To: Design
From: Engineering manager
Subject: Kick-off, waiter's corkscrew

Our restaurant-supply customers want a folding waiter's corkscrew that staff can carry all shift and use at the table. It draws the cork by levering on the bottle's rim, cuts the foil and lifts crown caps. We plan for 200,000 a year.

**What it must fit**
- Bottle mouths of 18.5 mm bore and 27 to 30 mm outside diameter.
- Corks of 24 mm free diameter, 38 to 54 mm long.
- Crown caps of the 26 mm size, about 29 mm across when crimped and 6 mm high.

**Targets**
- Folded, at most 135 mm long and 18 mm wide, so that it sits in an apron pocket. Mass at most 110 g.
- A tight cork needs 400 N. The waiter should need no more than 110 N, with one hand at the end of the handle.
- A single pull of 600 N must leave no permanent set.
- The lever action must raise the cork at least 40 mm. The hand may do the rest.
- Folded, the blade's edge and the worm's point must be covered.
- Opened for use, the worm must stay put against 3 N sideways at its point, so that it can be started one-handed.
- Life of 20,000 bottles. After that, every moving part must still stay where the waiter leaves it.

**Environment**
Wet hands, wine, apron pockets and washing-up by hand. Surfaces that touch cork or wine must satisfy Regulation (EC) 1935/2004 on food contact.

**Cost**
Factory cost of at most 3.00 euros, packed. Processes and suppliers are open. Please show which choices serve this figure.

The designer's answer:

**1. Set the lever by the hand and the pocket**

The load cases are 400 N in use and 600 N once. I put the worm's pin 22 mm behind the main rivet and 6.2 mm below it, so 22.9 mm away. The last finger scallop is 99 mm from the main rivet. The hand needs 400 × 22.9 / 99 = 92 N. The rim carries the rest: about 310 N, or 320 N when the hand holds the very tip, 113 mm out.

**2. Raise the cork in two pulls**

One pull of 40 mm, with a handle swing of about 75°, needs a pin radius of 20 / sin 37.5° = 33 mm. At 110 N the hand must then sit 120 mm out, and the tool grows to about 142 mm. That breaks the length limit.

I use two ledges instead, 30 and 58 mm from the main rivet. With half a turn of worm showing, the pin starts 26 mm above the rim. At the arm's stop the handle stands at about 66° and the pin is 17.6 mm above the main rivet. The first ledge therefore lifts to 48 mm and the second to 76 mm: pulls of about 22 and 28 mm. The long ledge alone cannot start the job, because the pin would have to hang 32 mm below the main rivet.

**3. Make the load lock the foot**

The second ledge sits on a hinged lower arm. A hinge on the line of thrust could buckle either way, so I set it 5.8 mm outside the line from ledge to main rivet. The load then drives the lower arm's toes onto the upper arm's web. They touch it about 5.8 mm ahead of the hinge and carry 320 × 5.8 / 5.8 = 320 N.

In the first pull the foot must swing aside by up to 43°. A 0.5 mm wire spring returns it.

**4. Stack knife and worm in one plane**

Side by side, the 5 mm worm pocket, the 1.7 mm knife slot and three 2.5 mm walls make a head 14.2 mm wide. Two arm cheeks and two rivet heads bring that to 18.6 mm, over the limit. With the knife above and the worm below, the head is 10 mm wide.

**5. Let one spring pack hold both**

The pack's front end presses the knife's tang, its middle the worm's heel, and its rear end rests on a seat in the handle. Two springs end to end would have half the span each, and four times the stress for the same lift and thickness.

Flat leaves, which the heel bows by 1.15 mm, would press it with about 80 N. That gives 150 N·mm, or 2.1 N at the worm's point, 72 mm out, where the brief asks for 3 N. So I make each leaf with a bow of 0.58 mm toward the heel, which then bends it 1.73 mm in all, half as far again.

I estimate 120 N on the heel and 63 N on the tang. Each of three 0.8 mm leaves then sees 63 × 21 / 3 / 0.48 = 920 MPa. With both cams on their corners I estimate 1435 MPa. Hard 301 yields at about 1350 MPa, so the leaves are 17-7 PH, aged to a yield of about 1600 MPa. One leaf of equal stiffness would be 1.15 mm thick and reach about 2070 MPa.

**6. Cast the handle**

The cost target decides this. Forged stainless is stronger, but slot, pocket and groove would have to be milled. Zinc die casting forms them all in one shot. Die-cast aluminium yields at roughly 160 MPa, too little for the proof load.

The groove underneath sheathes the worm's point and removes about 1.9 cm³, or 13 g. Without it the tool would weigh 108 g. It is shallow over the first finger scallop, where 4.8 mm of metal remains.

**7. Make the worm from wire and its cam as a block**

The worm is 3 mm stainless 420 wire, 9.2 mm across, with 4.7 turns of 10.8 mm pitch. At 400 N the offset of 3.1 mm gives 1240 N·mm. Taken wholly as bending, that is 468 MPa, plus 57 MPa of tension; at 600 N the sum is about 790 MPa. At 48 HRC the steel yields above 1200 MPa.

The cam must fill the pocket's width, so it is a 4.9 mm block brazed to the wire.

**8. Rivet without clamping**

Both arms are 1.2 mm stainless 420. A plain rivet would squeeze the cheeks as it is set. Mine has a shoulder: its 2.8 mm shank ends in a cone that seats in the far cheek, and only the 2 mm tail is spun over. One pattern of rivet serves both arm joints, which also saves cost.

A sunk wave washer keeps the arm's friction as the faces wear.

**Making 200,000 a year**

- Handle: hot-chamber zinc casting, parted in the middle plane with slides above and below; drilled, polished, satin chromed.
- Upper arm: progressive die, bent to a U, knurled between jaws on a mandrel, countersunk, hardened, polished.
- Lower arm: blanked, formed, sized and knurled, hardened, polished.
- Worm: coiled soft, brazed and hardened in one furnace run, pointed, coated black.
- Worm heel: metal injection moulding.
- Knife: blanked from 1.5 mm stainless 420, hardened, ground.
- Leaves: blanked from hard 17-7 PH strip, pressed to their bow, aged.
- Hinge spring: coiled from 301 wire, stress relieved.
- Rivets: cold headed from 304 wire.
- Bought: wave washer of the DIN 137 type, for M3, 7 mm across.

**Putting it together**

1. Lay three leaves in the handle's pocket, hollow side first.
2. Press the brazed worm and heel against them in a jig; rivet the pin flush.
3. Drop the knife into its slot, onto the spring.
4. Lay the wave washer in its seat.
5. Separately, join the arms: spring into the lower arm, upper arm over it from the front, hinge rivet.
6. Slide the arms over the head and press the main rivet through. Its cone draws the knife's eye into line. Spin the tail over.
7. Oil the pivots with food-grade oil and try every joint.

**Check against the brief**

- Length and width: met, 121 mm of 135 and about 15.5 mm of 18, across the flared lower arm.
- Mass: met, 95 g of 110.
- Hand force: met, 92 N of 110 in the last scallop. In the middle one, 84 mm out, it is 109 N; further forward it is more.
- Lift: met, about 50 mm in two pulls, for 40 asked. A 38 mm cork is pierced unless 1⅓ turns stay showing; it still rises 76 − 35 = 41 mm. Room for 24 mm corks beside the ledges: to be tested.
- 600 N without set: to be tested. The handle's first finger scallop is the weak place. I estimate up to 200 MPa there, against a yield of about 210 MPa. So small a reserve calls for a shallower groove there before release.
- Edge covered: met. It lies at least 1.3 mm below the thumb scallop's floor.
- Point covered: missed. It lies between the groove's walls, about 1.7 mm inside their edge, but the groove is open below, and a soft fingertip can bulge that far into it and be pricked. Before release the walls beside the point must reach further down; trials with fingertips have to show how far.
- Worm against 3 N: to be tested. The spring gives about 150 × 1.5 = 225 N·mm, or 3.1 N at 72 mm, without friction. That is a thin margin, which 0.07 mm of wear uses up, so the heel needs a wider end, the leaves' stress a new sum, and the hold must be measured. The price of the bowed leaves is a knife that opens more stiffly.
- Bottle, foil and caps: ledges, knife and hook are provided; grip on each to be tested.
- 20,000 bottles: to be tested, with every moving part's hold checked afterwards; the leaves' fatigue must be worked out first.
- Food contact: to be tested, coating and plating included.
- Wet hands, wine and washing-up: to be tested. Chrome barely reaches into slot and pocket, where the zinc may need sealing.
- 3.00 euros: not costed; quotes are needed. The cast handle, shared spring pack and shared rivet serve it.

The model doesn't have the longer walls beside the point, the shallower groove or the heel's wider end yet. It draws the leaves straight, between their free and their fitted shape.

One trade-off and one open question remain. The foot's hinge has about 0.3 mm of side play, so that its light spring always turns it. The heel's 0.1 mm of play lets the worm's point move about 1 mm each way; unless our customers accept that as staying put, the heel must fit closer.

design.py (build123d, millimetres) builds the pieces and their assembly, and ends with product, the parts list, where each made piece names the folder of its shop programs. Its other words: bodies: what moves as one, the first standing still; joins: how the copies of a body hold; joints: a tree, each at 0 in the pose drawn; after: joints that move first; holds_by: the pair that keeps a setting, or hand, or load; flexible: thin and springy; stops: copies that meet at the end of a range; springs: their two ends; order: each copy with the way it comes from, and how far; show: about six seconds of the product at work; stands: false if it is held, hung or bolted down; set: formed after fitting; bends: pressed aside as the other moves; yearly: how many are made in a year; spec: the ratings, loads, sizes and flows of such a product.

FILE: design.py
"""Two-step waiter's corkscrew, folded. Side outlines are (x, z); a third number rounds that corner."""
import math
from functools import cache

from build123d import *


PIVOT_HEIGHT = 15.5  # of the main rivet above the floor
SIDE = Plane.XZ

# Rivets. One shoulder rivet serves as main rivet and as hinge rivet: the far cheek is riveted against its shoulder, so setting it clamps nothing
HEAD_D, HEAD_HEIGHT, HEAD_RIM = 3.6, 1, 0.3
RIVET_D, TAIL_D, PLAY = 2.8, 2, 0.1
HOLE_D, TAIL_HOLE_D = RIVET_D + PLAY, TAIL_D + PLAY
SHOULDER = (RIVET_D - TAIL_D) / 2  # a 90 degree cone, which draws the knife's eye into line and seats in a countersink
PIN_AT, SINK_D = (22, -6.2), 4.2  # the worm's flush rivet
WASHER, WASHER_T = (3.2, 7), 0.5  # DIN 137 M3, drawn flat: it presses in a gap of 0.5 to 0.9
WASHER_GAP, WASHER_SEAT_D, LEAD_CHAMFER = 0.6, 7.4, (0.8, 0.35)  # it lies sunk in the handle; the far cheek's chamfer rides up what stands in its way

# Handle, from the main rivet. A station is a point on its back, one on its belly, its half width and its fullness (2 is an ellipse)
STATIONS = [
    ((-4.5, 5.3), (-4.5, -8), 4.5, 3.5), ((-1.5, 8.5), (-1.5, -9.5), 5.1, 4), ((2.5, 11), (2.5, -11), 5.7, 4.5),
    ((7, 11.4), (7, -12.5), 6, 4.5), ((14, 10.1), (14, -14), 6.2, 4), ((22, 8.7), (22, -14.5), 6.3, 4),
    ((29, 8), (29, -13), 6.3, 3.8), ((35, 7.9), (35, -11), 6.3, 3.5), ((43, 6.1), (43, -10), 6.3, 3.2),
    ((51, 4.8), (51, -9), 6.2, 3), ((60, 4.6), (60, -8), 6.1, 3), ((70, 5.4), (70, -7), 6.1, 3),
    ((81, 6.3), (80, -6), 6.1, 3), ((91, 5.7), (88, -7.5), 6, 3), ((99.7, 2.8), (94.5, -9.5), 5.7, 3),
    ((106.2, -1.5), (100.3, -10), 5.1, 3), ((110.6, -6.3), (105.2, -11.3), 4.2, 2.8), ((112.8, -10.4), (108.3, -13.1), 3.1, 2.5),
    ((113.1, -12.9), (109.8, -14.7), 2.1, 2.2), ((112.3, -14.7), (111.2, -15.2), 0.7, 2)]
LUG = [(-9, -4.5), (15, -4.5, 6), (23.6, -12, 3.5), (27.5, -6.3, 2), (31, -6.3)]  # carries the worm rivet and stops the folded arm
FINGER_SCALLOPS = [
    [LUG[-1], (38, -6.2), (45, -5.7), (50, -4.4), (54, -2.9), (57, -2.1), (59.5, -3.2), (62, -4.5), (65, -4.2), (70, -3.2),
     (75, -2.1), (80, -1), (84, -0.6), (88, -1.4), (92, -3.8), (94.6, -7.2)],
    [(94.6, -7.2), (99, -5.8), (103, -6.9), (106.5, -10.1), (109.6, -16)]]
SPUR_R, RAIL_R = 1, (0.7, 0.4)  # the edges that the fingers lift are rounded, outside and inside
THUMB_AT, THUMB_R, THUMB_CROWN = (21, 6.9), 36, 2
HEAD_R, HEAD_CROWN, HEAD_EDGE_R, HEAD_HALF = 7.6, 0.15, 2.2, 5
RECESS = [(-12, -14), (-12, 8.7), (3.6, 8.7, 9), (16, -0.7, 22), (30.9, -0.7, 1.2), (31.5, -8), (31.5, -14)]
BOSS_D, BOSS_HALF = (10, 9), 5.2  # foot and face of the cones that keep the cheeks off the plating
SLOT_W, SLOT_DRAFT, SLOT_FLOOR, ROOF = 1.7, 1, 4.3, -1
SLOT = [(-9, -20), (5.5, -20), (6.8, SLOT_FLOOR, 0.6), (30.8, SLOT_FLOOR, 0.6), (31.5, 20), (-9, 20)]
# Pocket for springs and worm heel: an end wall and a seat for each end of the springs. The front seat only holds them until the knife is in
POCKET_W, POCKET_DRAFT, POCKET_FILLET = 5, 1.5, 0.3
POCKET = [(-3.5, -20), (-2.9, -3.4), (0, -2.8), (2.5, ROOF, 0.5), (8.5, ROOF, 0.5), (9, 2.2, 1), (31.5, 2.2, 1), (32.5, 5, 1), (38.5, 4.4, 1),
          (39, 0.4), (42.3, 0.4), (43, -20)]
GUIDE_LENGTH, GUIDE_TOP = 9, -3  # the walls are parallel where they guide the heel
# Groove that sheathes the worm's point and cores the handle out, and its mouth under the pocket: x, roof, half width and half height.
# It is shallow over the first finger scallop, where the handle bends most
GROOVE = [(44.2, 3.2, 4.8, 9.5), (51, 1, 4.8, 7), (58, -0.2, 4.8, 5), (70, 2, 4.8, 7), (82, 3.8, 4.6, 9.5), (92, 3, 4.1, 11), (99, 0.4, 3.6, 12),
          (104, -4, 3, 12), (107.5, -12.5, 2.2, 12)]
GROOVE_MOUTH = [(34, -4.5, 3.8, 3), (46, -2.6, 4.3, 4)]
GROOVE_DRAFT, RIB_T = 3, 2  # a rib across the groove stops the folded worm

# Both arms
SHEET, BEND_R, ARM_HALF = 1.2, 1.8, 6.5
INNER_HALF = ARM_HALF - SHEET
KNURL_PITCH, KNURL_ANGLE, KNURL_DEPTH, KNURL_LAND, KNURL_GROOVES = 1.2, 32, 0.18, 0.2, 41
KNURL_BORDER, RIVET_LAND_D, RIVET_RING_D = 0.7, 5.4, 4.6  # left smooth, with a ring coined round the main rivet

# Upper arm, along its web from the main rivet
UPPER_SLOPE, UPPER_WEB, CHEEK_R, CHEEK_ARC = 8, -9.2, 8, (63, 172)
HINGE_AT = (34, -5.8)
WEB_FRONT, WEB_FRONT_R, WINDOW, WEB_END = -0.9, 2, (9.3, 23.3), 31.3
# Hook and recess for a 26 mm crown cap, ear, and the first ledge for a bottle mouth of 18.5 mm bore and 27 to 30 mm outside
UPPER_SIDE = [(-0.8, UPPER_WEB), (8.8, UPPER_WEB, 0.4), (WINDOW[0], -8.3, 0.2), (6, -7.3, 2), (5.9, -1.1, 3.2), (18, -4.7, 14),
              (WINDOW[1], UPPER_WEB + SHEET), (WINDOW[1], UPPER_WEB), (WEB_END, UPPER_WEB), (WEB_END, -8.7), (35.6, -8.9, 1.5), (37.2, -5.2, 1.5),
              (35.8, -2.8, 2), (30, -2.9, 0.8), (30.2, 2.4, 0.6), (16.6, 0.5, 26)]

# Lower arm, along its web from the hinge rivet
LOWER_SLOPE, LOWER_WEB, LOWER_HALF, FLARE = 1.5, -4, 5.3, 14
NECK = (3.6, 5.8)  # it narrows here, to fit between the ears of the upper arm
EAR_HALF, EAR_SPLAY = 4.7, 4  # so the ears turn freely between those of the upper arm, with 0.3 of play at their tops
TOE_BEND, TOE_END, TOE_HALF = -2, -6.8, 3  # the toes turn inward, onto the flat of the upper arm's web
TONGUE_END, TONGUE_SET_BACK = 36.6, 2.8
# Tongue, second ledge (square to its line to the main rivet, so that it stays on the rim), and the toes that stop it in line
LOWER_SIDE = [(-0.4, LOWER_WEB), (37, LOWER_WEB), (37, LOWER_WEB + SHEET), (34.4, LOWER_WEB + SHEET), (33.6, -0.4, 0.4), (24.4, 0.8, 0.7), (25, 6.4, 1),
              (14, 2.1, 40), (-1, 2.6, 3), (-6.2, 0.2, 0.6), (-6.4, -1.55, 0.4), (-2.8, -1.2, 1), (-0.4, -2.8, 0.3)]

# Hinge spring, on the hinge rivet. Its legs press the ends of the two webs apart, which holds the foot on its toes with 6 N mm, six times
# the moment of its weight. Swung out, it is wound tighter, to 12 N mm and 1100 MPa
SPRING_WIRE, SPRING_R, SPRING_PITCH, SPRING_TURNS, SPRING_PRELOAD = 0.5, 1.8, 0.55, 6.42, 45
SPRING_LEGS, SPRING_HALF = (-LOWER_WEB, 4.7), SPRING_TURNS * SPRING_PITCH / 2
NOTCH_W, UPPER_NOTCH = 1.8, 1  # each leg lies in a notch of its web

# Worm, along its shank from its rivet
WIRE_D, COIL_R, COIL_PITCH, COIL_TURNS = 3, 3.1, 10.8, 4.7
SHANK, LEAD_IN = 10.3, 10.3
POINT_AT = (-0.8, 1.2)  # from the middle of the wire's end: outward and forward
FACETS = [(35, 60), (-65, 55)]  # ground faces of the point: the way each looks, from outward, and how steeply it falls away
HEEL_T, SOCKET_D, SOCKET, NOSE = POCKET_W - PLAY, WIRE_D + PLAY, 3, 10
# Its back holds the worm shut, and its end, skewed to the springs' slope, at a right angle
HEEL_SIDE = [(NOSE, 2.3, 0.3), (3, 3.3, 6), (-2.4, 3.3, 0.3), (-3.6, 1.9, 0.3), (-3.2, -2.5, 0.3), (-1.9, -3.3, 0.3), (3, -3.3, 6), (NOSE, -2.3, 0.3)]

# Knife, from the main rivet
KNIFE_T, EDGE_Z, BEVEL, BEVEL_START = 1.5, 5.2, 28, 11.5
FIRST_TOOTH, TOOTH_PITCH, TOOTH_R, TOOTH_DEPTH, TEETH = 15.5, 1.8, 1.2, 0.4, 7
KNIFE_BACK = [(-2.3, 10.9, 0.4), (7, 11, 30), (22.3, 11.9, 15), (30, EDGE_Z, 0.3)]
# Kick, then the tang: flat for shut, dead centre, flat for open, room for the spring's end
KNIFE_TANG = [(11, EDGE_Z, 0.8), (9.8, SLOT_FLOOR, 0.8), (6.2, SLOT_FLOOR, 0.8), (3.4, -2.7, 2), (-1.9, -3.9, 0.8), (-4.3, -1.2, 4),
              (-4, 1.3, 0.8), (2.9, 5.2, 0.8), (2.3, 7.9, 0.8), (-1.5, 8.1, 0.4)]

# Leaf spring, a pack of like leaves, from the front end of its top face. Each is made with a bow of 0.58 toward the heel. Fitted, the heel
# bows it 1.15 the other way between tang and rear seat: 120 N on the heel, 63 N on the tang and 920 MPa; 1190 MPa over a corner, 1435 over
# two at once, of 1600 that it bears. It is drawn straight, between its free and its fitted shape
LEAF_AT, LEAF_SLOPE, LEAF_LENGTH, LEAF_W, LEAF_T, LEAVES = (-2.7, -3.6), 5.7, 45, 4.5, 0.8, 3


def rounded(corners, close=False):
    """A line through corners, rounded where they have a radius."""
    return FilletPolyline([c[:2] for c in corners], radius=[c[2] if c[2:] else 0 for c in (corners if close else corners[1:-1])], close=close)


def outline(corners):
    with BuildSketch() as face:
        with BuildLine():
            rounded(corners, close=True)
        make_face()
    return face.sketch


def both_sides(at, half_width):
    return [at * Rot(X=turn) * Pos(Z=half_width) for turn in (90, -90)]


def station(back, belly, half, fullness):
    """The handle's section between a point on its back and one on its belly."""
    back, belly = SIDE.from_local_coords(back), SIDE.from_local_coords(belly)
    full = lambda v: math.copysign(round(abs(v), 9) ** (2 / fullness), v)
    turns = [math.radians(quarter + a) for quarter in (180, 270, 0, 90) for a in (45, 76, 90, 104)]
    points = [(back + belly) / 2 + (back - belly) / 2 * full(math.sin(t)) + Vector(0, half * full(math.cos(t))) for t in turns]
    return Face(Wire(Edge.make_spline(points, periodic=True, parameters=list(range(len(points) + 1)))))


def barrel(radius, crown, half):
    """A roller about y, whose ends are larger than its middle by crown."""
    with BuildPart() as roller:
        with BuildSketch():
            with BuildLine():
                rim = ThreePointArc((-radius - crown, -half), (-radius, 0), (-radius - crown, half))
                Polyline(rim @ 1, (0, half), (0, -half), rim @ 0)
            make_face()
        revolve(axis=Axis.Y)
    return roller.part


def blade(corners, width, level, draft):
    """A side outline as a blade of that width at that level, which widens upward by the draft."""
    gain = 25 * math.tan(math.radians(draft))
    with BuildPart() as core:
        with BuildSketch(SIDE):
            add(outline(corners))
        extrude(amount=width, both=True)
        with BuildSketch(Plane.YZ):
            Polygon(*[(side * (width / 2 + up * gain), level + up * 25) for side, up in ((1, -1), (1, 1), (-1, 1), (-1, -1))])
        extrude(amount=50, both=True, mode=Mode.INTERSECT)
    return core.part


def pocket():
    with BuildPart() as room:
        add(blade(POCKET, POCKET_W, GUIDE_TOP, -POCKET_DRAFT))
        fillet(room.edges() - room.edges().filter_by(Axis.Y), POCKET_FILLET)
        with Locations(both_sides(Pos(PIN_AT[0]), POCKET_W / 2)):
            Box(GUIDE_LENGTH, 44, 1, align=(Align.CENTER, Align.CENTER, Align.MIN), mode=Mode.SUBTRACT)
    return room.part


@cache
def underside():
    """All that lies below the handle's lower edge."""
    with BuildPart() as below:
        with BuildSketch(SIDE) as side:
            with BuildLine():
                front = rounded(LUG) @ 0
                rear = [Spline(*run) for run in FINGER_SCALLOPS][-1] @ 1
                Polyline(rear, (rear.X, -20), (front.X, -20), front)
            make_face()
            fillet(side.vertices().sort_by_distance(FINGER_SCALLOPS[1][0])[0], SPUR_R)
        extrude(amount=8, both=True)
    return below.part


def groove():
    with BuildPart() as room:
        for rows in (GROOVE, GROOVE_MOUTH):
            for x, roof, half, height in rows:
                with BuildSketch(Plane.YZ.shift_origin((0, 0, roof)).offset(x).rotated((0, GROOVE_DRAFT, 0))):
                    Ellipse(half, height, align=(Align.CENTER, Align.MAX))
            loft()
        with BuildSketch(SIDE), Locations((PIN_AT[0] + SHANK + LEAD_IN + 1.5 * COIL_PITCH, PIN_AT[1] + COIL_R + WIRE_D / 2)):
            Trapezoid(RIB_T + 1, 5, 90 - 2 * GROOVE_DRAFT, rotation=180, align=(Align.CENTER, Align.MAX))
        extrude(amount=6, both=True, mode=Mode.SUBTRACT)
    return room.part


def rails(part, skin):
    """The edges along the handle's underside in which a skin ends."""
    return [edge for edge in part.edges() if all(shell.distance_to(edge @ 0.5) < 0.01 for shell in (skin.shell(), underside().shell()))]


def handle_body():
    with BuildPart() as body:
        skin = loft([station(*s) for s in STATIONS])
        add(underside(), mode=Mode.SUBTRACT)
        fillet(rails(body, skin), RAIL_R[0])
        with Locations((THUMB_AT[0], 0, THUMB_AT[1] + THUMB_R)):
            add(barrel(THUMB_R, THUMB_CROWN, 7), mode=Mode.SUBTRACT)
        head = barrel(HEAD_R, -HEAD_CROWN, INNER_HALF)
        add(head.fillet(HEAD_EDGE_R, head.edges().sort_by(SortBy.LENGTH)[-2:]))
        for side in (1, -1):
            with BuildSketch(SIDE.offset(side * HEAD_HALF)):
                add(outline(RECESS))
            extrude(amount=side * 3, mode=Mode.SUBTRACT)
        with Locations(both_sides(Pos(), HEAD_HALF)):
            Cone(BOSS_D[0] / 2, BOSS_D[1] / 2, BOSS_HALF - HEAD_HALF, align=(Align.CENTER, Align.CENTER, Align.MIN))
        with BuildSketch(SIDE.offset(WASHER_GAP - INNER_HALF)):
            Circle(WASHER_SEAT_D / 2)
        extrude(amount=-1, mode=Mode.SUBTRACT)
    return body.part


def make_handle():
    with BuildPart() as handle:
        add(handle_body())
        for draft in (SLOT_DRAFT, -SLOT_DRAFT):
            add(blade(SLOT, SLOT_W, ROOF, draft), mode=Mode.SUBTRACT)
        add(pocket(), mode=Mode.SUBTRACT)
        add(groove(), mode=Mode.SUBTRACT)
        fillet(rails(handle, groove()), RAIL_R[1])
        with Locations(SIDE):
            Hole(HOLE_D / 2)
        with Locations(both_sides(Pos(PIN_AT[0], 0, PIN_AT[1]), HEAD_HALF)):
            CounterSinkHole(HOLE_D / 2, SINK_D / 2, HEAD_HALF, 90)
    return handle.part


def knurl(field, face):
    """Crossed vee grooves in a field of an arm's near face, and the same on its far face."""
    flank = (KNURL_PITCH - KNURL_LAND) / 2
    with BuildPart() as grooves:
        for angle in (KNURL_ANGLE, -KNURL_ANGLE):
            with BuildPart():
                with BuildSketch(Plane(face * Rot(Z=angle) * Plane.YZ.location)):
                    with GridLocations(KNURL_PITCH, 0, KNURL_GROOVES, 1):
                        Polygon((0, -KNURL_DEPTH), (1.1 * flank, 0.1 * KNURL_DEPTH), (-1.1 * flank, 0.1 * KNURL_DEPTH))
                extrude(amount=40, both=True)
                extrude(SIDE * field, amount=9, mode=Mode.INTERSECT)
        mirror(about=SIDE)
    return grooves.part


def u_section(web, half, flare, inset):
    """The outside of an arm's channel, or with one sheet of inset the inside."""
    lean = math.tan(math.radians(flare))
    foot, top = [half - inset * math.hypot(1, lean) + height * lean for height in (inset, 20)]
    radius = BEND_R + SHEET - inset
    return outline([(-foot, web + inset, radius), (foot, web + inset, radius), (top, web + 20), (-top, web + 20)])


def upper_side():
    with BuildSketch() as side:
        with BuildLine():
            cheek = CenterArc((0, 0), CHEEK_R, *CHEEK_ARC)
            rounded([tuple(cheek @ 1)[:2], *UPPER_SIDE, tuple(cheek @ 0)[:2]])
        make_face()
    return side.sketch


def upper_trough(inset):
    """The outside or inside of the upper arm before its outline is cut: a U, and flat ears behind the web."""
    with BuildPart() as trough:
        with BuildSketch(Plane.YZ.offset(-12)):
            add(u_section(UPPER_WEB, ARM_HALF, 0, inset))
        extrude(amount=12 + WEB_END)
        with BuildSketch(Plane.YZ.offset(WEB_END)):
            Rectangle(2 * (ARM_HALF - inset), 21)
        extrude(amount=8)
    return trough.part


def upper_outside():
    with BuildSketch() as field:
        offset(upper_side(), amount=-KNURL_BORDER)
        with Locations((0, 0), HINGE_AT):
            Circle(RIVET_LAND_D / 2, mode=Mode.SUBTRACT)
    with BuildPart() as body:
        add(upper_trough(0))
        with BuildSketch(SIDE):
            add(upper_side())
        extrude(amount=8, both=True, mode=Mode.INTERSECT)
        add(knurl(field.sketch, SIDE.offset(ARM_HALF)), mode=Mode.SUBTRACT)
        with Locations(both_sides(Pos(), ARM_HALF)):
            Torus(RIVET_RING_D / 2, KNURL_DEPTH, mode=Mode.SUBTRACT)
        with Locations(SIDE.offset(ARM_HALF)):
            CounterBoreHole(TAIL_HOLE_D / 2, HOLE_D / 2, ARM_HALF)
    return body.part


def upper_inside():
    """The room in the upper arm, with the far cheek's lead-in for the wave washer."""
    with BuildPart() as room:
        add(upper_trough(SHEET))
        with BuildSketch(Plane.XY.rotated((0, -CHEEK_ARC[0], 0))), Locations((CHEEK_R, INNER_HALF)):
            Polygon((-LEAD_CHAMFER[0], 0), (LEAD_CHAMFER[0], 0), (LEAD_CHAMFER[0], 2 * LEAD_CHAMFER[1]), align=None)
        revolve(axis=-Axis.Y, revolution_arc=90)
    return room.part


def make_upper_arm():
    with BuildPart() as arm:
        add(upper_outside())
        add(upper_inside(), mode=Mode.SUBTRACT)
        with Locations(SIDE.offset(ARM_HALF)), Locations(HINGE_AT):
            CounterBoreHole(TAIL_HOLE_D / 2, HOLE_D / 2, ARM_HALF)
        with Locations(SIDE.offset(-INNER_HALF)), Locations((0, 0), HINGE_AT):  # seats for the rivets' shoulders
            CounterSinkHole(TAIL_HOLE_D / 2, RIVET_D / 2, SHEET, 90)
        with BuildSketch():
            with Locations((WEB_FRONT, 0)):  # square front of the web, which stops the knife
                RectangleRounded(10, 2 * HEAD_HALF, WEB_FRONT_R, align=(Align.MAX, Align.CENTER))
            with Locations((WEB_END - UPPER_NOTCH, -SPRING_HALF)):
                SlotOverall(5, NOTCH_W, align=(Align.MIN, Align.CENTER))
        extrude(amount=-12, mode=Mode.SUBTRACT)
    return arm.part


def lower_trough(inset, overbend=0):
    """The outside or inside of the lower arm before its outline is cut: toes, a narrow neck, then a flared U."""
    ears, channel = (EAR_HALF, EAR_SPLAY - overbend), (LOWER_HALF, FLARE - overbend)
    with BuildPart() as trough:
        for x, size in ((TOE_END, (TOE_HALF, 0)), (TOE_BEND, ears), (NECK[0], ears), (NECK[1], channel), (40, channel)):
            with BuildSketch(Plane.YZ.offset(x + inset / 3)):
                add(u_section(LOWER_WEB, *size, inset))
        loft(ruled=True)
    return trough.part


def lower_outside():
    with BuildSketch() as field:
        offset(outline(LOWER_SIDE), amount=-KNURL_BORDER)
        split(bisect_by=Plane.YZ.offset(NECK[1] + KNURL_BORDER))
    with BuildPart() as body:
        add(lower_trough(0))
        add(knurl(field.sketch, Plane(Pos(0, -LOWER_HALF, LOWER_WEB) * Rot(X=90 + FLARE))), mode=Mode.SUBTRACT)
    return body.part


def make_lower_arm():
    with BuildPart() as arm:
        add(lower_outside())
        add(lower_trough(SHEET), mode=Mode.SUBTRACT)
        with BuildSketch(SIDE):
            add(outline(LOWER_SIDE))
            Circle(HOLE_D / 2, mode=Mode.SUBTRACT)
        extrude(amount=9, both=True, mode=Mode.INTERSECT)
        with BuildSketch():  # round tip of the tongue
            with BuildLine():
                tip = ThreePointArc(*[(TONGUE_END - abs(side) * TONGUE_SET_BACK, side * ARM_HALF) for side in (1, 0, -1)])
                Polyline(tip @ 1, (40, -8), (40, 8), tip @ 0)
            make_face()
            with Locations((SPRING_R + SPRING_WIRE / 2, SPRING_HALF)):
                SlotOverall(4, NOTCH_W, align=(Align.MAX, Align.CENTER))
        extrude(amount=-5, mode=Mode.SUBTRACT)
    return arm.part


def spring_path():
    """The wire's centre line: leg in the lower arm, coil, leg in the upper arm."""
    coil = Plane((0, SPRING_HALF, 0), (1, 0, 0), (0, -1, 0)) * Edge.make_helix(SPRING_PITCH, 2 * SPRING_HALF, SPRING_R)
    return Wire([Edge.make_line(coil @ 0 - (coil % 0) * SPRING_LEGS[0], coil @ 0), coil, Edge.make_line(coil @ 1, coil @ 1 + (coil % 1) * SPRING_LEGS[1])])


def make_hinge_spring():
    path = spring_path()
    with BuildPart() as spring:
        with BuildSketch(Plane(path @ 0, z_dir=path % 0)):
            Circle(SPRING_WIRE / 2)
        sweep(path=path)
    return spring.part


def worm_path():
    """The wire's centre line: shank, two bends that lead into the coil, right-hand coil."""
    shank = Edge.make_line((SOCKET, 0, 0), (SHANK, 0, 0))
    coil = Plane((SHANK + LEAD_IN, 0, 0), (0, 0, -1), (1, 0, 0)) * Edge.make_helix(COIL_PITCH, COIL_TURNS * COIL_PITCH, COIL_R)
    span, out, into = coil @ 0 - shank @ 1, Vector(0.5, 0, 0), Vector(0, 1, 0)
    reach = math.hypot(span.dot(out + into), span.length) - span.dot(out + into)
    knee = (2 * (shank @ 1 + out * reach) + coil @ 0 - into * reach) / 3
    first = Edge.make_tangent_arc(shank @ 1, out, knee)
    return [shank, first, Edge.make_tangent_arc(knee, first % 1, coil @ 0), coil]


def point_plane():
    """At the worm's point: x outward, z along the wire."""
    coil = worm_path()[-1]
    end = Plane(coil @ 1, (0, (coil @ 1).Y, (coil @ 1).Z), coil % 1)
    return end.shift_origin(end.from_local_coords((POINT_AT[0], -POINT_AT[1])))

def make_worm():
    path, point = worm_path(), point_plane()
    with BuildPart() as worm:
        with Locations(path[-1] @ 0):  # knuckle between lead and coil
            Sphere(WIRE_D / 2 + 0.02)
        for edge in path:
            with BuildSketch(Plane(edge @ 0, z_dir=edge % 0)):
                Circle(WIRE_D / 2)
            sweep(path=edge, is_frenet=True)
        for way, slope in FACETS:
            with Locations(point * Rot(Z=-way) * Rot(Y=slope)):
                Box(14, 8, 4, align=(Align.CENTER, Align.CENTER, Align.MIN), mode=Mode.SUBTRACT)
    return worm.part

def make_worm_heel():
    with BuildPart() as heel:
        with BuildSketch(SIDE):
            add(outline(HEEL_SIDE))
            Circle(HOLE_D / 2, mode=Mode.SUBTRACT)
        extrude(amount=HEEL_T / 2, both=True)
        with Locations(Plane.YZ.offset(NOSE)):
            Hole(SOCKET_D / 2, NOSE - SOCKET)
    return heel.part


def scallops():
    """The middles of the scallops that are ground into the knife's bevel."""
    return [(FIRST_TOOTH + k * TOOTH_PITCH, EDGE_Z + TOOTH_DEPTH - TOOTH_R) for k in range(TEETH)]


def make_knife():
    run = KNIFE_T / math.tan(math.radians(BEVEL))
    with BuildPart() as knife:
        with BuildSketch(SIDE):
            add(outline(KNIFE_BACK + KNIFE_TANG))
            Circle(HOLE_D / 2, mode=Mode.SUBTRACT)
        extrude(amount=KNIFE_T / 2, both=True)
        with BuildSketch(Plane.YZ.offset(BEVEL_START)):
            Polygon((-KNIFE_T / 2, EDGE_Z), (KNIFE_T / 2, EDGE_Z), (KNIFE_T / 2, EDGE_Z + run))
        extrude(amount=20, mode=Mode.SUBTRACT)
        with Locations(SIDE), Locations(scallops()):
            Cone(TOOTH_R + run, TOOTH_R, KNIFE_T, rotation=(0, 0, -90), mode=Mode.SUBTRACT)
    return knife.part


def make_leaf_spring():
    with BuildPart() as leaf:
        with BuildSketch():
            RectangleRounded(LEAF_LENGTH, LEAF_W, 0.4, align=(Align.MIN, Align.CENTER))
        extrude(amount=-LEAF_T)
    return leaf.part


def dome(side, shank):
    """A head's outline on an arm's cheek, from the axis to the shank."""
    with BuildLine(mode=Mode.PRIVATE) as head:
        arc = TangentArc((0, side * (ARM_HALF + HEAD_HEIGHT)), (HEAD_D / 2, side * (ARM_HALF + HEAD_RIM)), tangent=(1, 0))
        Polyline(arc @ 1, (HEAD_D / 2, side * ARM_HALF), (shank / 2, side * ARM_HALF))
    return head.wire()


def make_rivet():
    head, tail = dome(1, RIVET_D), dome(-1, TAIL_D)
    with BuildPart() as rivet:
        with BuildSketch(SIDE):
            with BuildLine():
                add([head, tail])
                Polyline(head @ 1, (RIVET_D / 2, -INNER_HALF), (TAIL_D / 2, -INNER_HALF - SHOULDER), tail @ 1)
                Line(head @ 0, tail @ 0)
            make_face()
        revolve()
    return rivet.part


def make_worm_rivet():
    with BuildPart() as rivet:
        with BuildSketch(SIDE):
            Polygon((0, 0), (RIVET_D / 2, 0), (RIVET_D / 2, HEAD_HALF - (SINK_D - RIVET_D) / 2), (SINK_D / 2, HEAD_HALF), (0, HEAD_HALF))
        revolve()
        mirror(about=Plane.XY)
    return rivet.part


def make_wave_washer():
    with BuildPart() as washer:
        with BuildSketch():
            Circle(WASHER[1] / 2)
            Circle(WASHER[0] / 2, mode=Mode.SUBTRACT)
        extrude(amount=WASHER_T)
    return washer.part


PIVOT = Pos(Z=PIVOT_HEIGHT)
UPPER = PIVOT * Rot(Y=UPPER_SLOPE)
HINGE = Pos((UPPER * Pos(HINGE_AT[0], 0, HINGE_AT[1])).position)
LOWER = HINGE * Rot(Y=LOWER_SLOPE)
PIN = PIVOT * Pos(PIN_AT[0], 0, PIN_AT[1])
PACK = PIVOT * Pos(LEAF_AT[0], 0, LEAF_AT[1]) * Rot(Y=-LEAF_SLOPE)

if __name__ == "__main__":
    rivet, leaf = make_rivet(), make_leaf_spring()
    assembly = Compound(children=[
        PIVOT * make_handle(),  # Handle
        UPPER * make_upper_arm(),  # Upper arm
        LOWER * make_lower_arm(),  # Lower arm
        LOWER * make_hinge_spring(),  # Hinge spring
        PIN * make_worm(),  # Worm
        PIN * make_worm_heel(),  # Worm heel
        PIVOT * make_knife(),  # Knife
        *[PACK * Pos(Z=-k * LEAF_T) * leaf for k in range(LEAVES)],  # Leaf spring
        *[at * Rot(X=90) * rivet for at in (PIVOT, HINGE)],  # Rivet
        PIN * Rot(X=90) * make_worm_rivet(),  # Worm rivet
        PIVOT * Pos(Y=INNER_HALF - WASHER_GAP) * Rot(X=-90) * make_wave_washer(),  # Wave washer
    ])

ARM_OPEN, FOOT_OUT, WORM_OPEN, KNIFE_OPEN = 148, 43, 165, 154

product = {
    "name": "Two-step waiter's corkscrew",
    "yearly": 200000,
    "pieces": {
        "Handle": {"folder": "handle", "material": "zinc", "finish": "satin chrome"},
        "Upper arm": {"folder": "upper_arm", "material": "stainless steel 420", "finish": "polished stainless steel"},
        "Lower arm": {"folder": "lower_arm", "material": "stainless steel 420", "finish": "polished stainless steel"},
        "Hinge spring": {"folder": "hinge_spring", "material": "stainless spring steel 301", "finish": "stainless steel", "flexible": True},
        "Worm": {"folder": "worm", "material": "stainless steel 420", "finish": "black paint"},
        "Worm heel": {"folder": "worm_heel", "material": "stainless steel 420", "finish": "stainless steel"},
        "Knife": {"folder": "knife", "material": "stainless steel 420", "finish": "stainless steel"},
        "Leaf spring": {"folder": "leaf_spring", "material": "stainless spring steel 17-7 PH", "finish": "stainless steel", "flexible": True},
        "Rivet": {"folder": "rivet", "material": "stainless steel 304", "finish": "stainless steel", "set": True},
        "Worm rivet": {"folder": "worm_rivet", "material": "stainless steel 304", "finish": "stainless steel", "set": True},
        "Wave washer": {"bought": "DIN137 M3", "material": "stainless steel", "finish": "stainless steel"}},
    "bodies": {
        "handle": ["Handle-1"],
        "upper arm": ["Upper arm-1", "Rivet-1", "Rivet-2", "Wave washer-1"],  # the washer may turn with either face
        "lower arm": ["Lower arm-1", "Hinge spring-1"],
        "worm": ["Worm-1", "Worm heel-1"],
        "knife": ["Knife-1"]},
    "joins": [["Worm-1", "Worm heel-1", "braze"],  # with copper, in the furnace that hardens both
              ["Worm rivet-1", "Handle-1", "stake"], ["Rivet-1", "Upper arm-1", "stake"], ["Rivet-2", "Upper arm-1", "stake"]],
    "joints": [
        {"name": "arm", "type": "hinge", "on": "handle", "moves": "upper arm", "at": PIVOT.position, "axis": [0, 1, 0],
         "range": [0, ARM_OPEN], "holds_by": ["Wave washer-1", "Handle-1"]},
        {"name": "foot", "type": "hinge", "on": "upper arm", "moves": "lower arm", "at": HINGE.position, "axis": [0, 1, 0],
         "range": [0, FOOT_OUT], "after": {"arm": 90}, "holds_by": ["Upper arm-1", "Lower arm-1"]},  # the hinge spring presses the toes onto the web
        {"name": "worm", "type": "hinge", "on": "handle", "moves": "worm", "at": PIN.position, "axis": [0, 1, 0],
         "range": [0, WORM_OPEN], "after": {"arm": ARM_OPEN}, "holds_by": ["Leaf spring-3", "Worm heel-1"]},
        {"name": "knife", "type": "hinge", "on": "handle", "moves": "knife", "at": PIVOT.position, "axis": [0, -1, 0],
         "range": [0, KNIFE_OPEN], "holds_by": ["Leaf spring-1", "Knife-1"]}],
    "stops": [
        {"joint": "arm", "at": 0, "between": ["Upper arm-1", "Handle-1"]},
        {"joint": "arm", "at": ARM_OPEN, "between": ["Upper arm-1", "Handle-1"]},
        {"joint": "foot", "at": 0, "between": ["Lower arm-1", "Upper arm-1"]},
        {"joint": "foot", "at": FOOT_OUT, "between": ["Lower arm-1", "Upper arm-1"]},
        {"joint": "worm", "at": 0, "between": ["Worm-1", "Handle-1"]},
        {"joint": "worm", "at": WORM_OPEN, "between": ["Worm-1", "Handle-1"]},
        {"joint": "knife", "at": 0, "between": ["Knife-1", "Handle-1"]},
        {"joint": "knife", "at": KNIFE_OPEN, "between": ["Knife-1", "Upper arm-1"]}],  # with the arm folded
    "springs": [{"copy": "Hinge spring-1", "from": ["lower arm", (LOWER * spring_path()) @ 0], "to": ["upper arm", (LOWER * spring_path()) @ 1]}],
    "bends": [["Leaf spring-1", "Knife-1"], ["Leaf spring-2", "Knife-1"], ["Leaf spring-2", "Worm heel-1"], ["Leaf spring-3", "Worm heel-1"]],
    "order": [
        {"put": ["Handle-1"]},
        *[{"put": [f"Leaf spring-{k + 1}"], "from": [0, 0, -1], "travel": 20} for k in range(LEAVES)],
        {"group": "worm", "steps": [{"put": ["Worm heel-1"]}, {"put": ["Worm-1"], "from": [1, 0, 0], "travel": 10}]},
        {"put": ["@worm"], "from": [0, 0, -1], "travel": 20},  # a jig holds it against the springs until it is riveted
        {"put": ["Worm rivet-1"], "from": [0, -1, 0], "travel": 15},
        {"put": ["Knife-1"], "from": [0, 0, 1], "travel": 20},  # it lies on the springs, which lift its eye 0.65 at most
        {"put": ["Wave washer-1"], "from": [0, 1, 0], "travel": 10},  # the handle lies on its side
        {"group": "arms", "steps": [
            {"put": ["Lower arm-1"]},
            {"put": ["Hinge spring-1"], "from": [0, 0, 1], "travel": 15},  # a jig holds its coil in line and winds its front leg down
            {"put": ["Upper arm-1"], "from": [-1, 0, 0], "travel": 15},  # its notch takes that leg
            {"put": ["Rivet-2"], "from": [0, -1, 0], "travel": 18}]},
        {"put": ["@arms"], "from": [0, 0, -1], "travel": 25},
        {"put": ["Rivet-1"], "from": [0, -1, 0], "travel": 18}],  # its point finds the knife's eye, and its cone draws that down
    "show": [
        {"move": {"knife": KNIFE_OPEN}, "seconds": 0.8},  # cut the foil
        {"move": {"knife": 0}, "seconds": 0.7},
        {"move": {"arm": 130}, "seconds": 0.9},
        {"move": {"worm": 90}, "seconds": 0.8},  # screw it in
        {"move": {"arm": 62, "foot": 32, "worm": 85}, "seconds": 0.7},
        {"move": {"arm": 128, "worm": 145}, "seconds": 0.8},
        {"move": {"arm": 57, "foot": 0, "worm": 70}, "seconds": 0.7},
        {"move": {"arm": 139, "worm": 150}, "seconds": 0.9}],
    "spec": {
        "size": [120, 15, 27],
        "grams": 95,
        "loads": [{"on": "Worm-1", "newtons": 400, "way": [1, 0, 0]},  # a tight cork; the proof load is 1.5 times this
                  {"on": "Lower arm-1", "newtons": 320, "way": [-1, 0, 0]}]},  # the bottle's rim
    "stands": False}
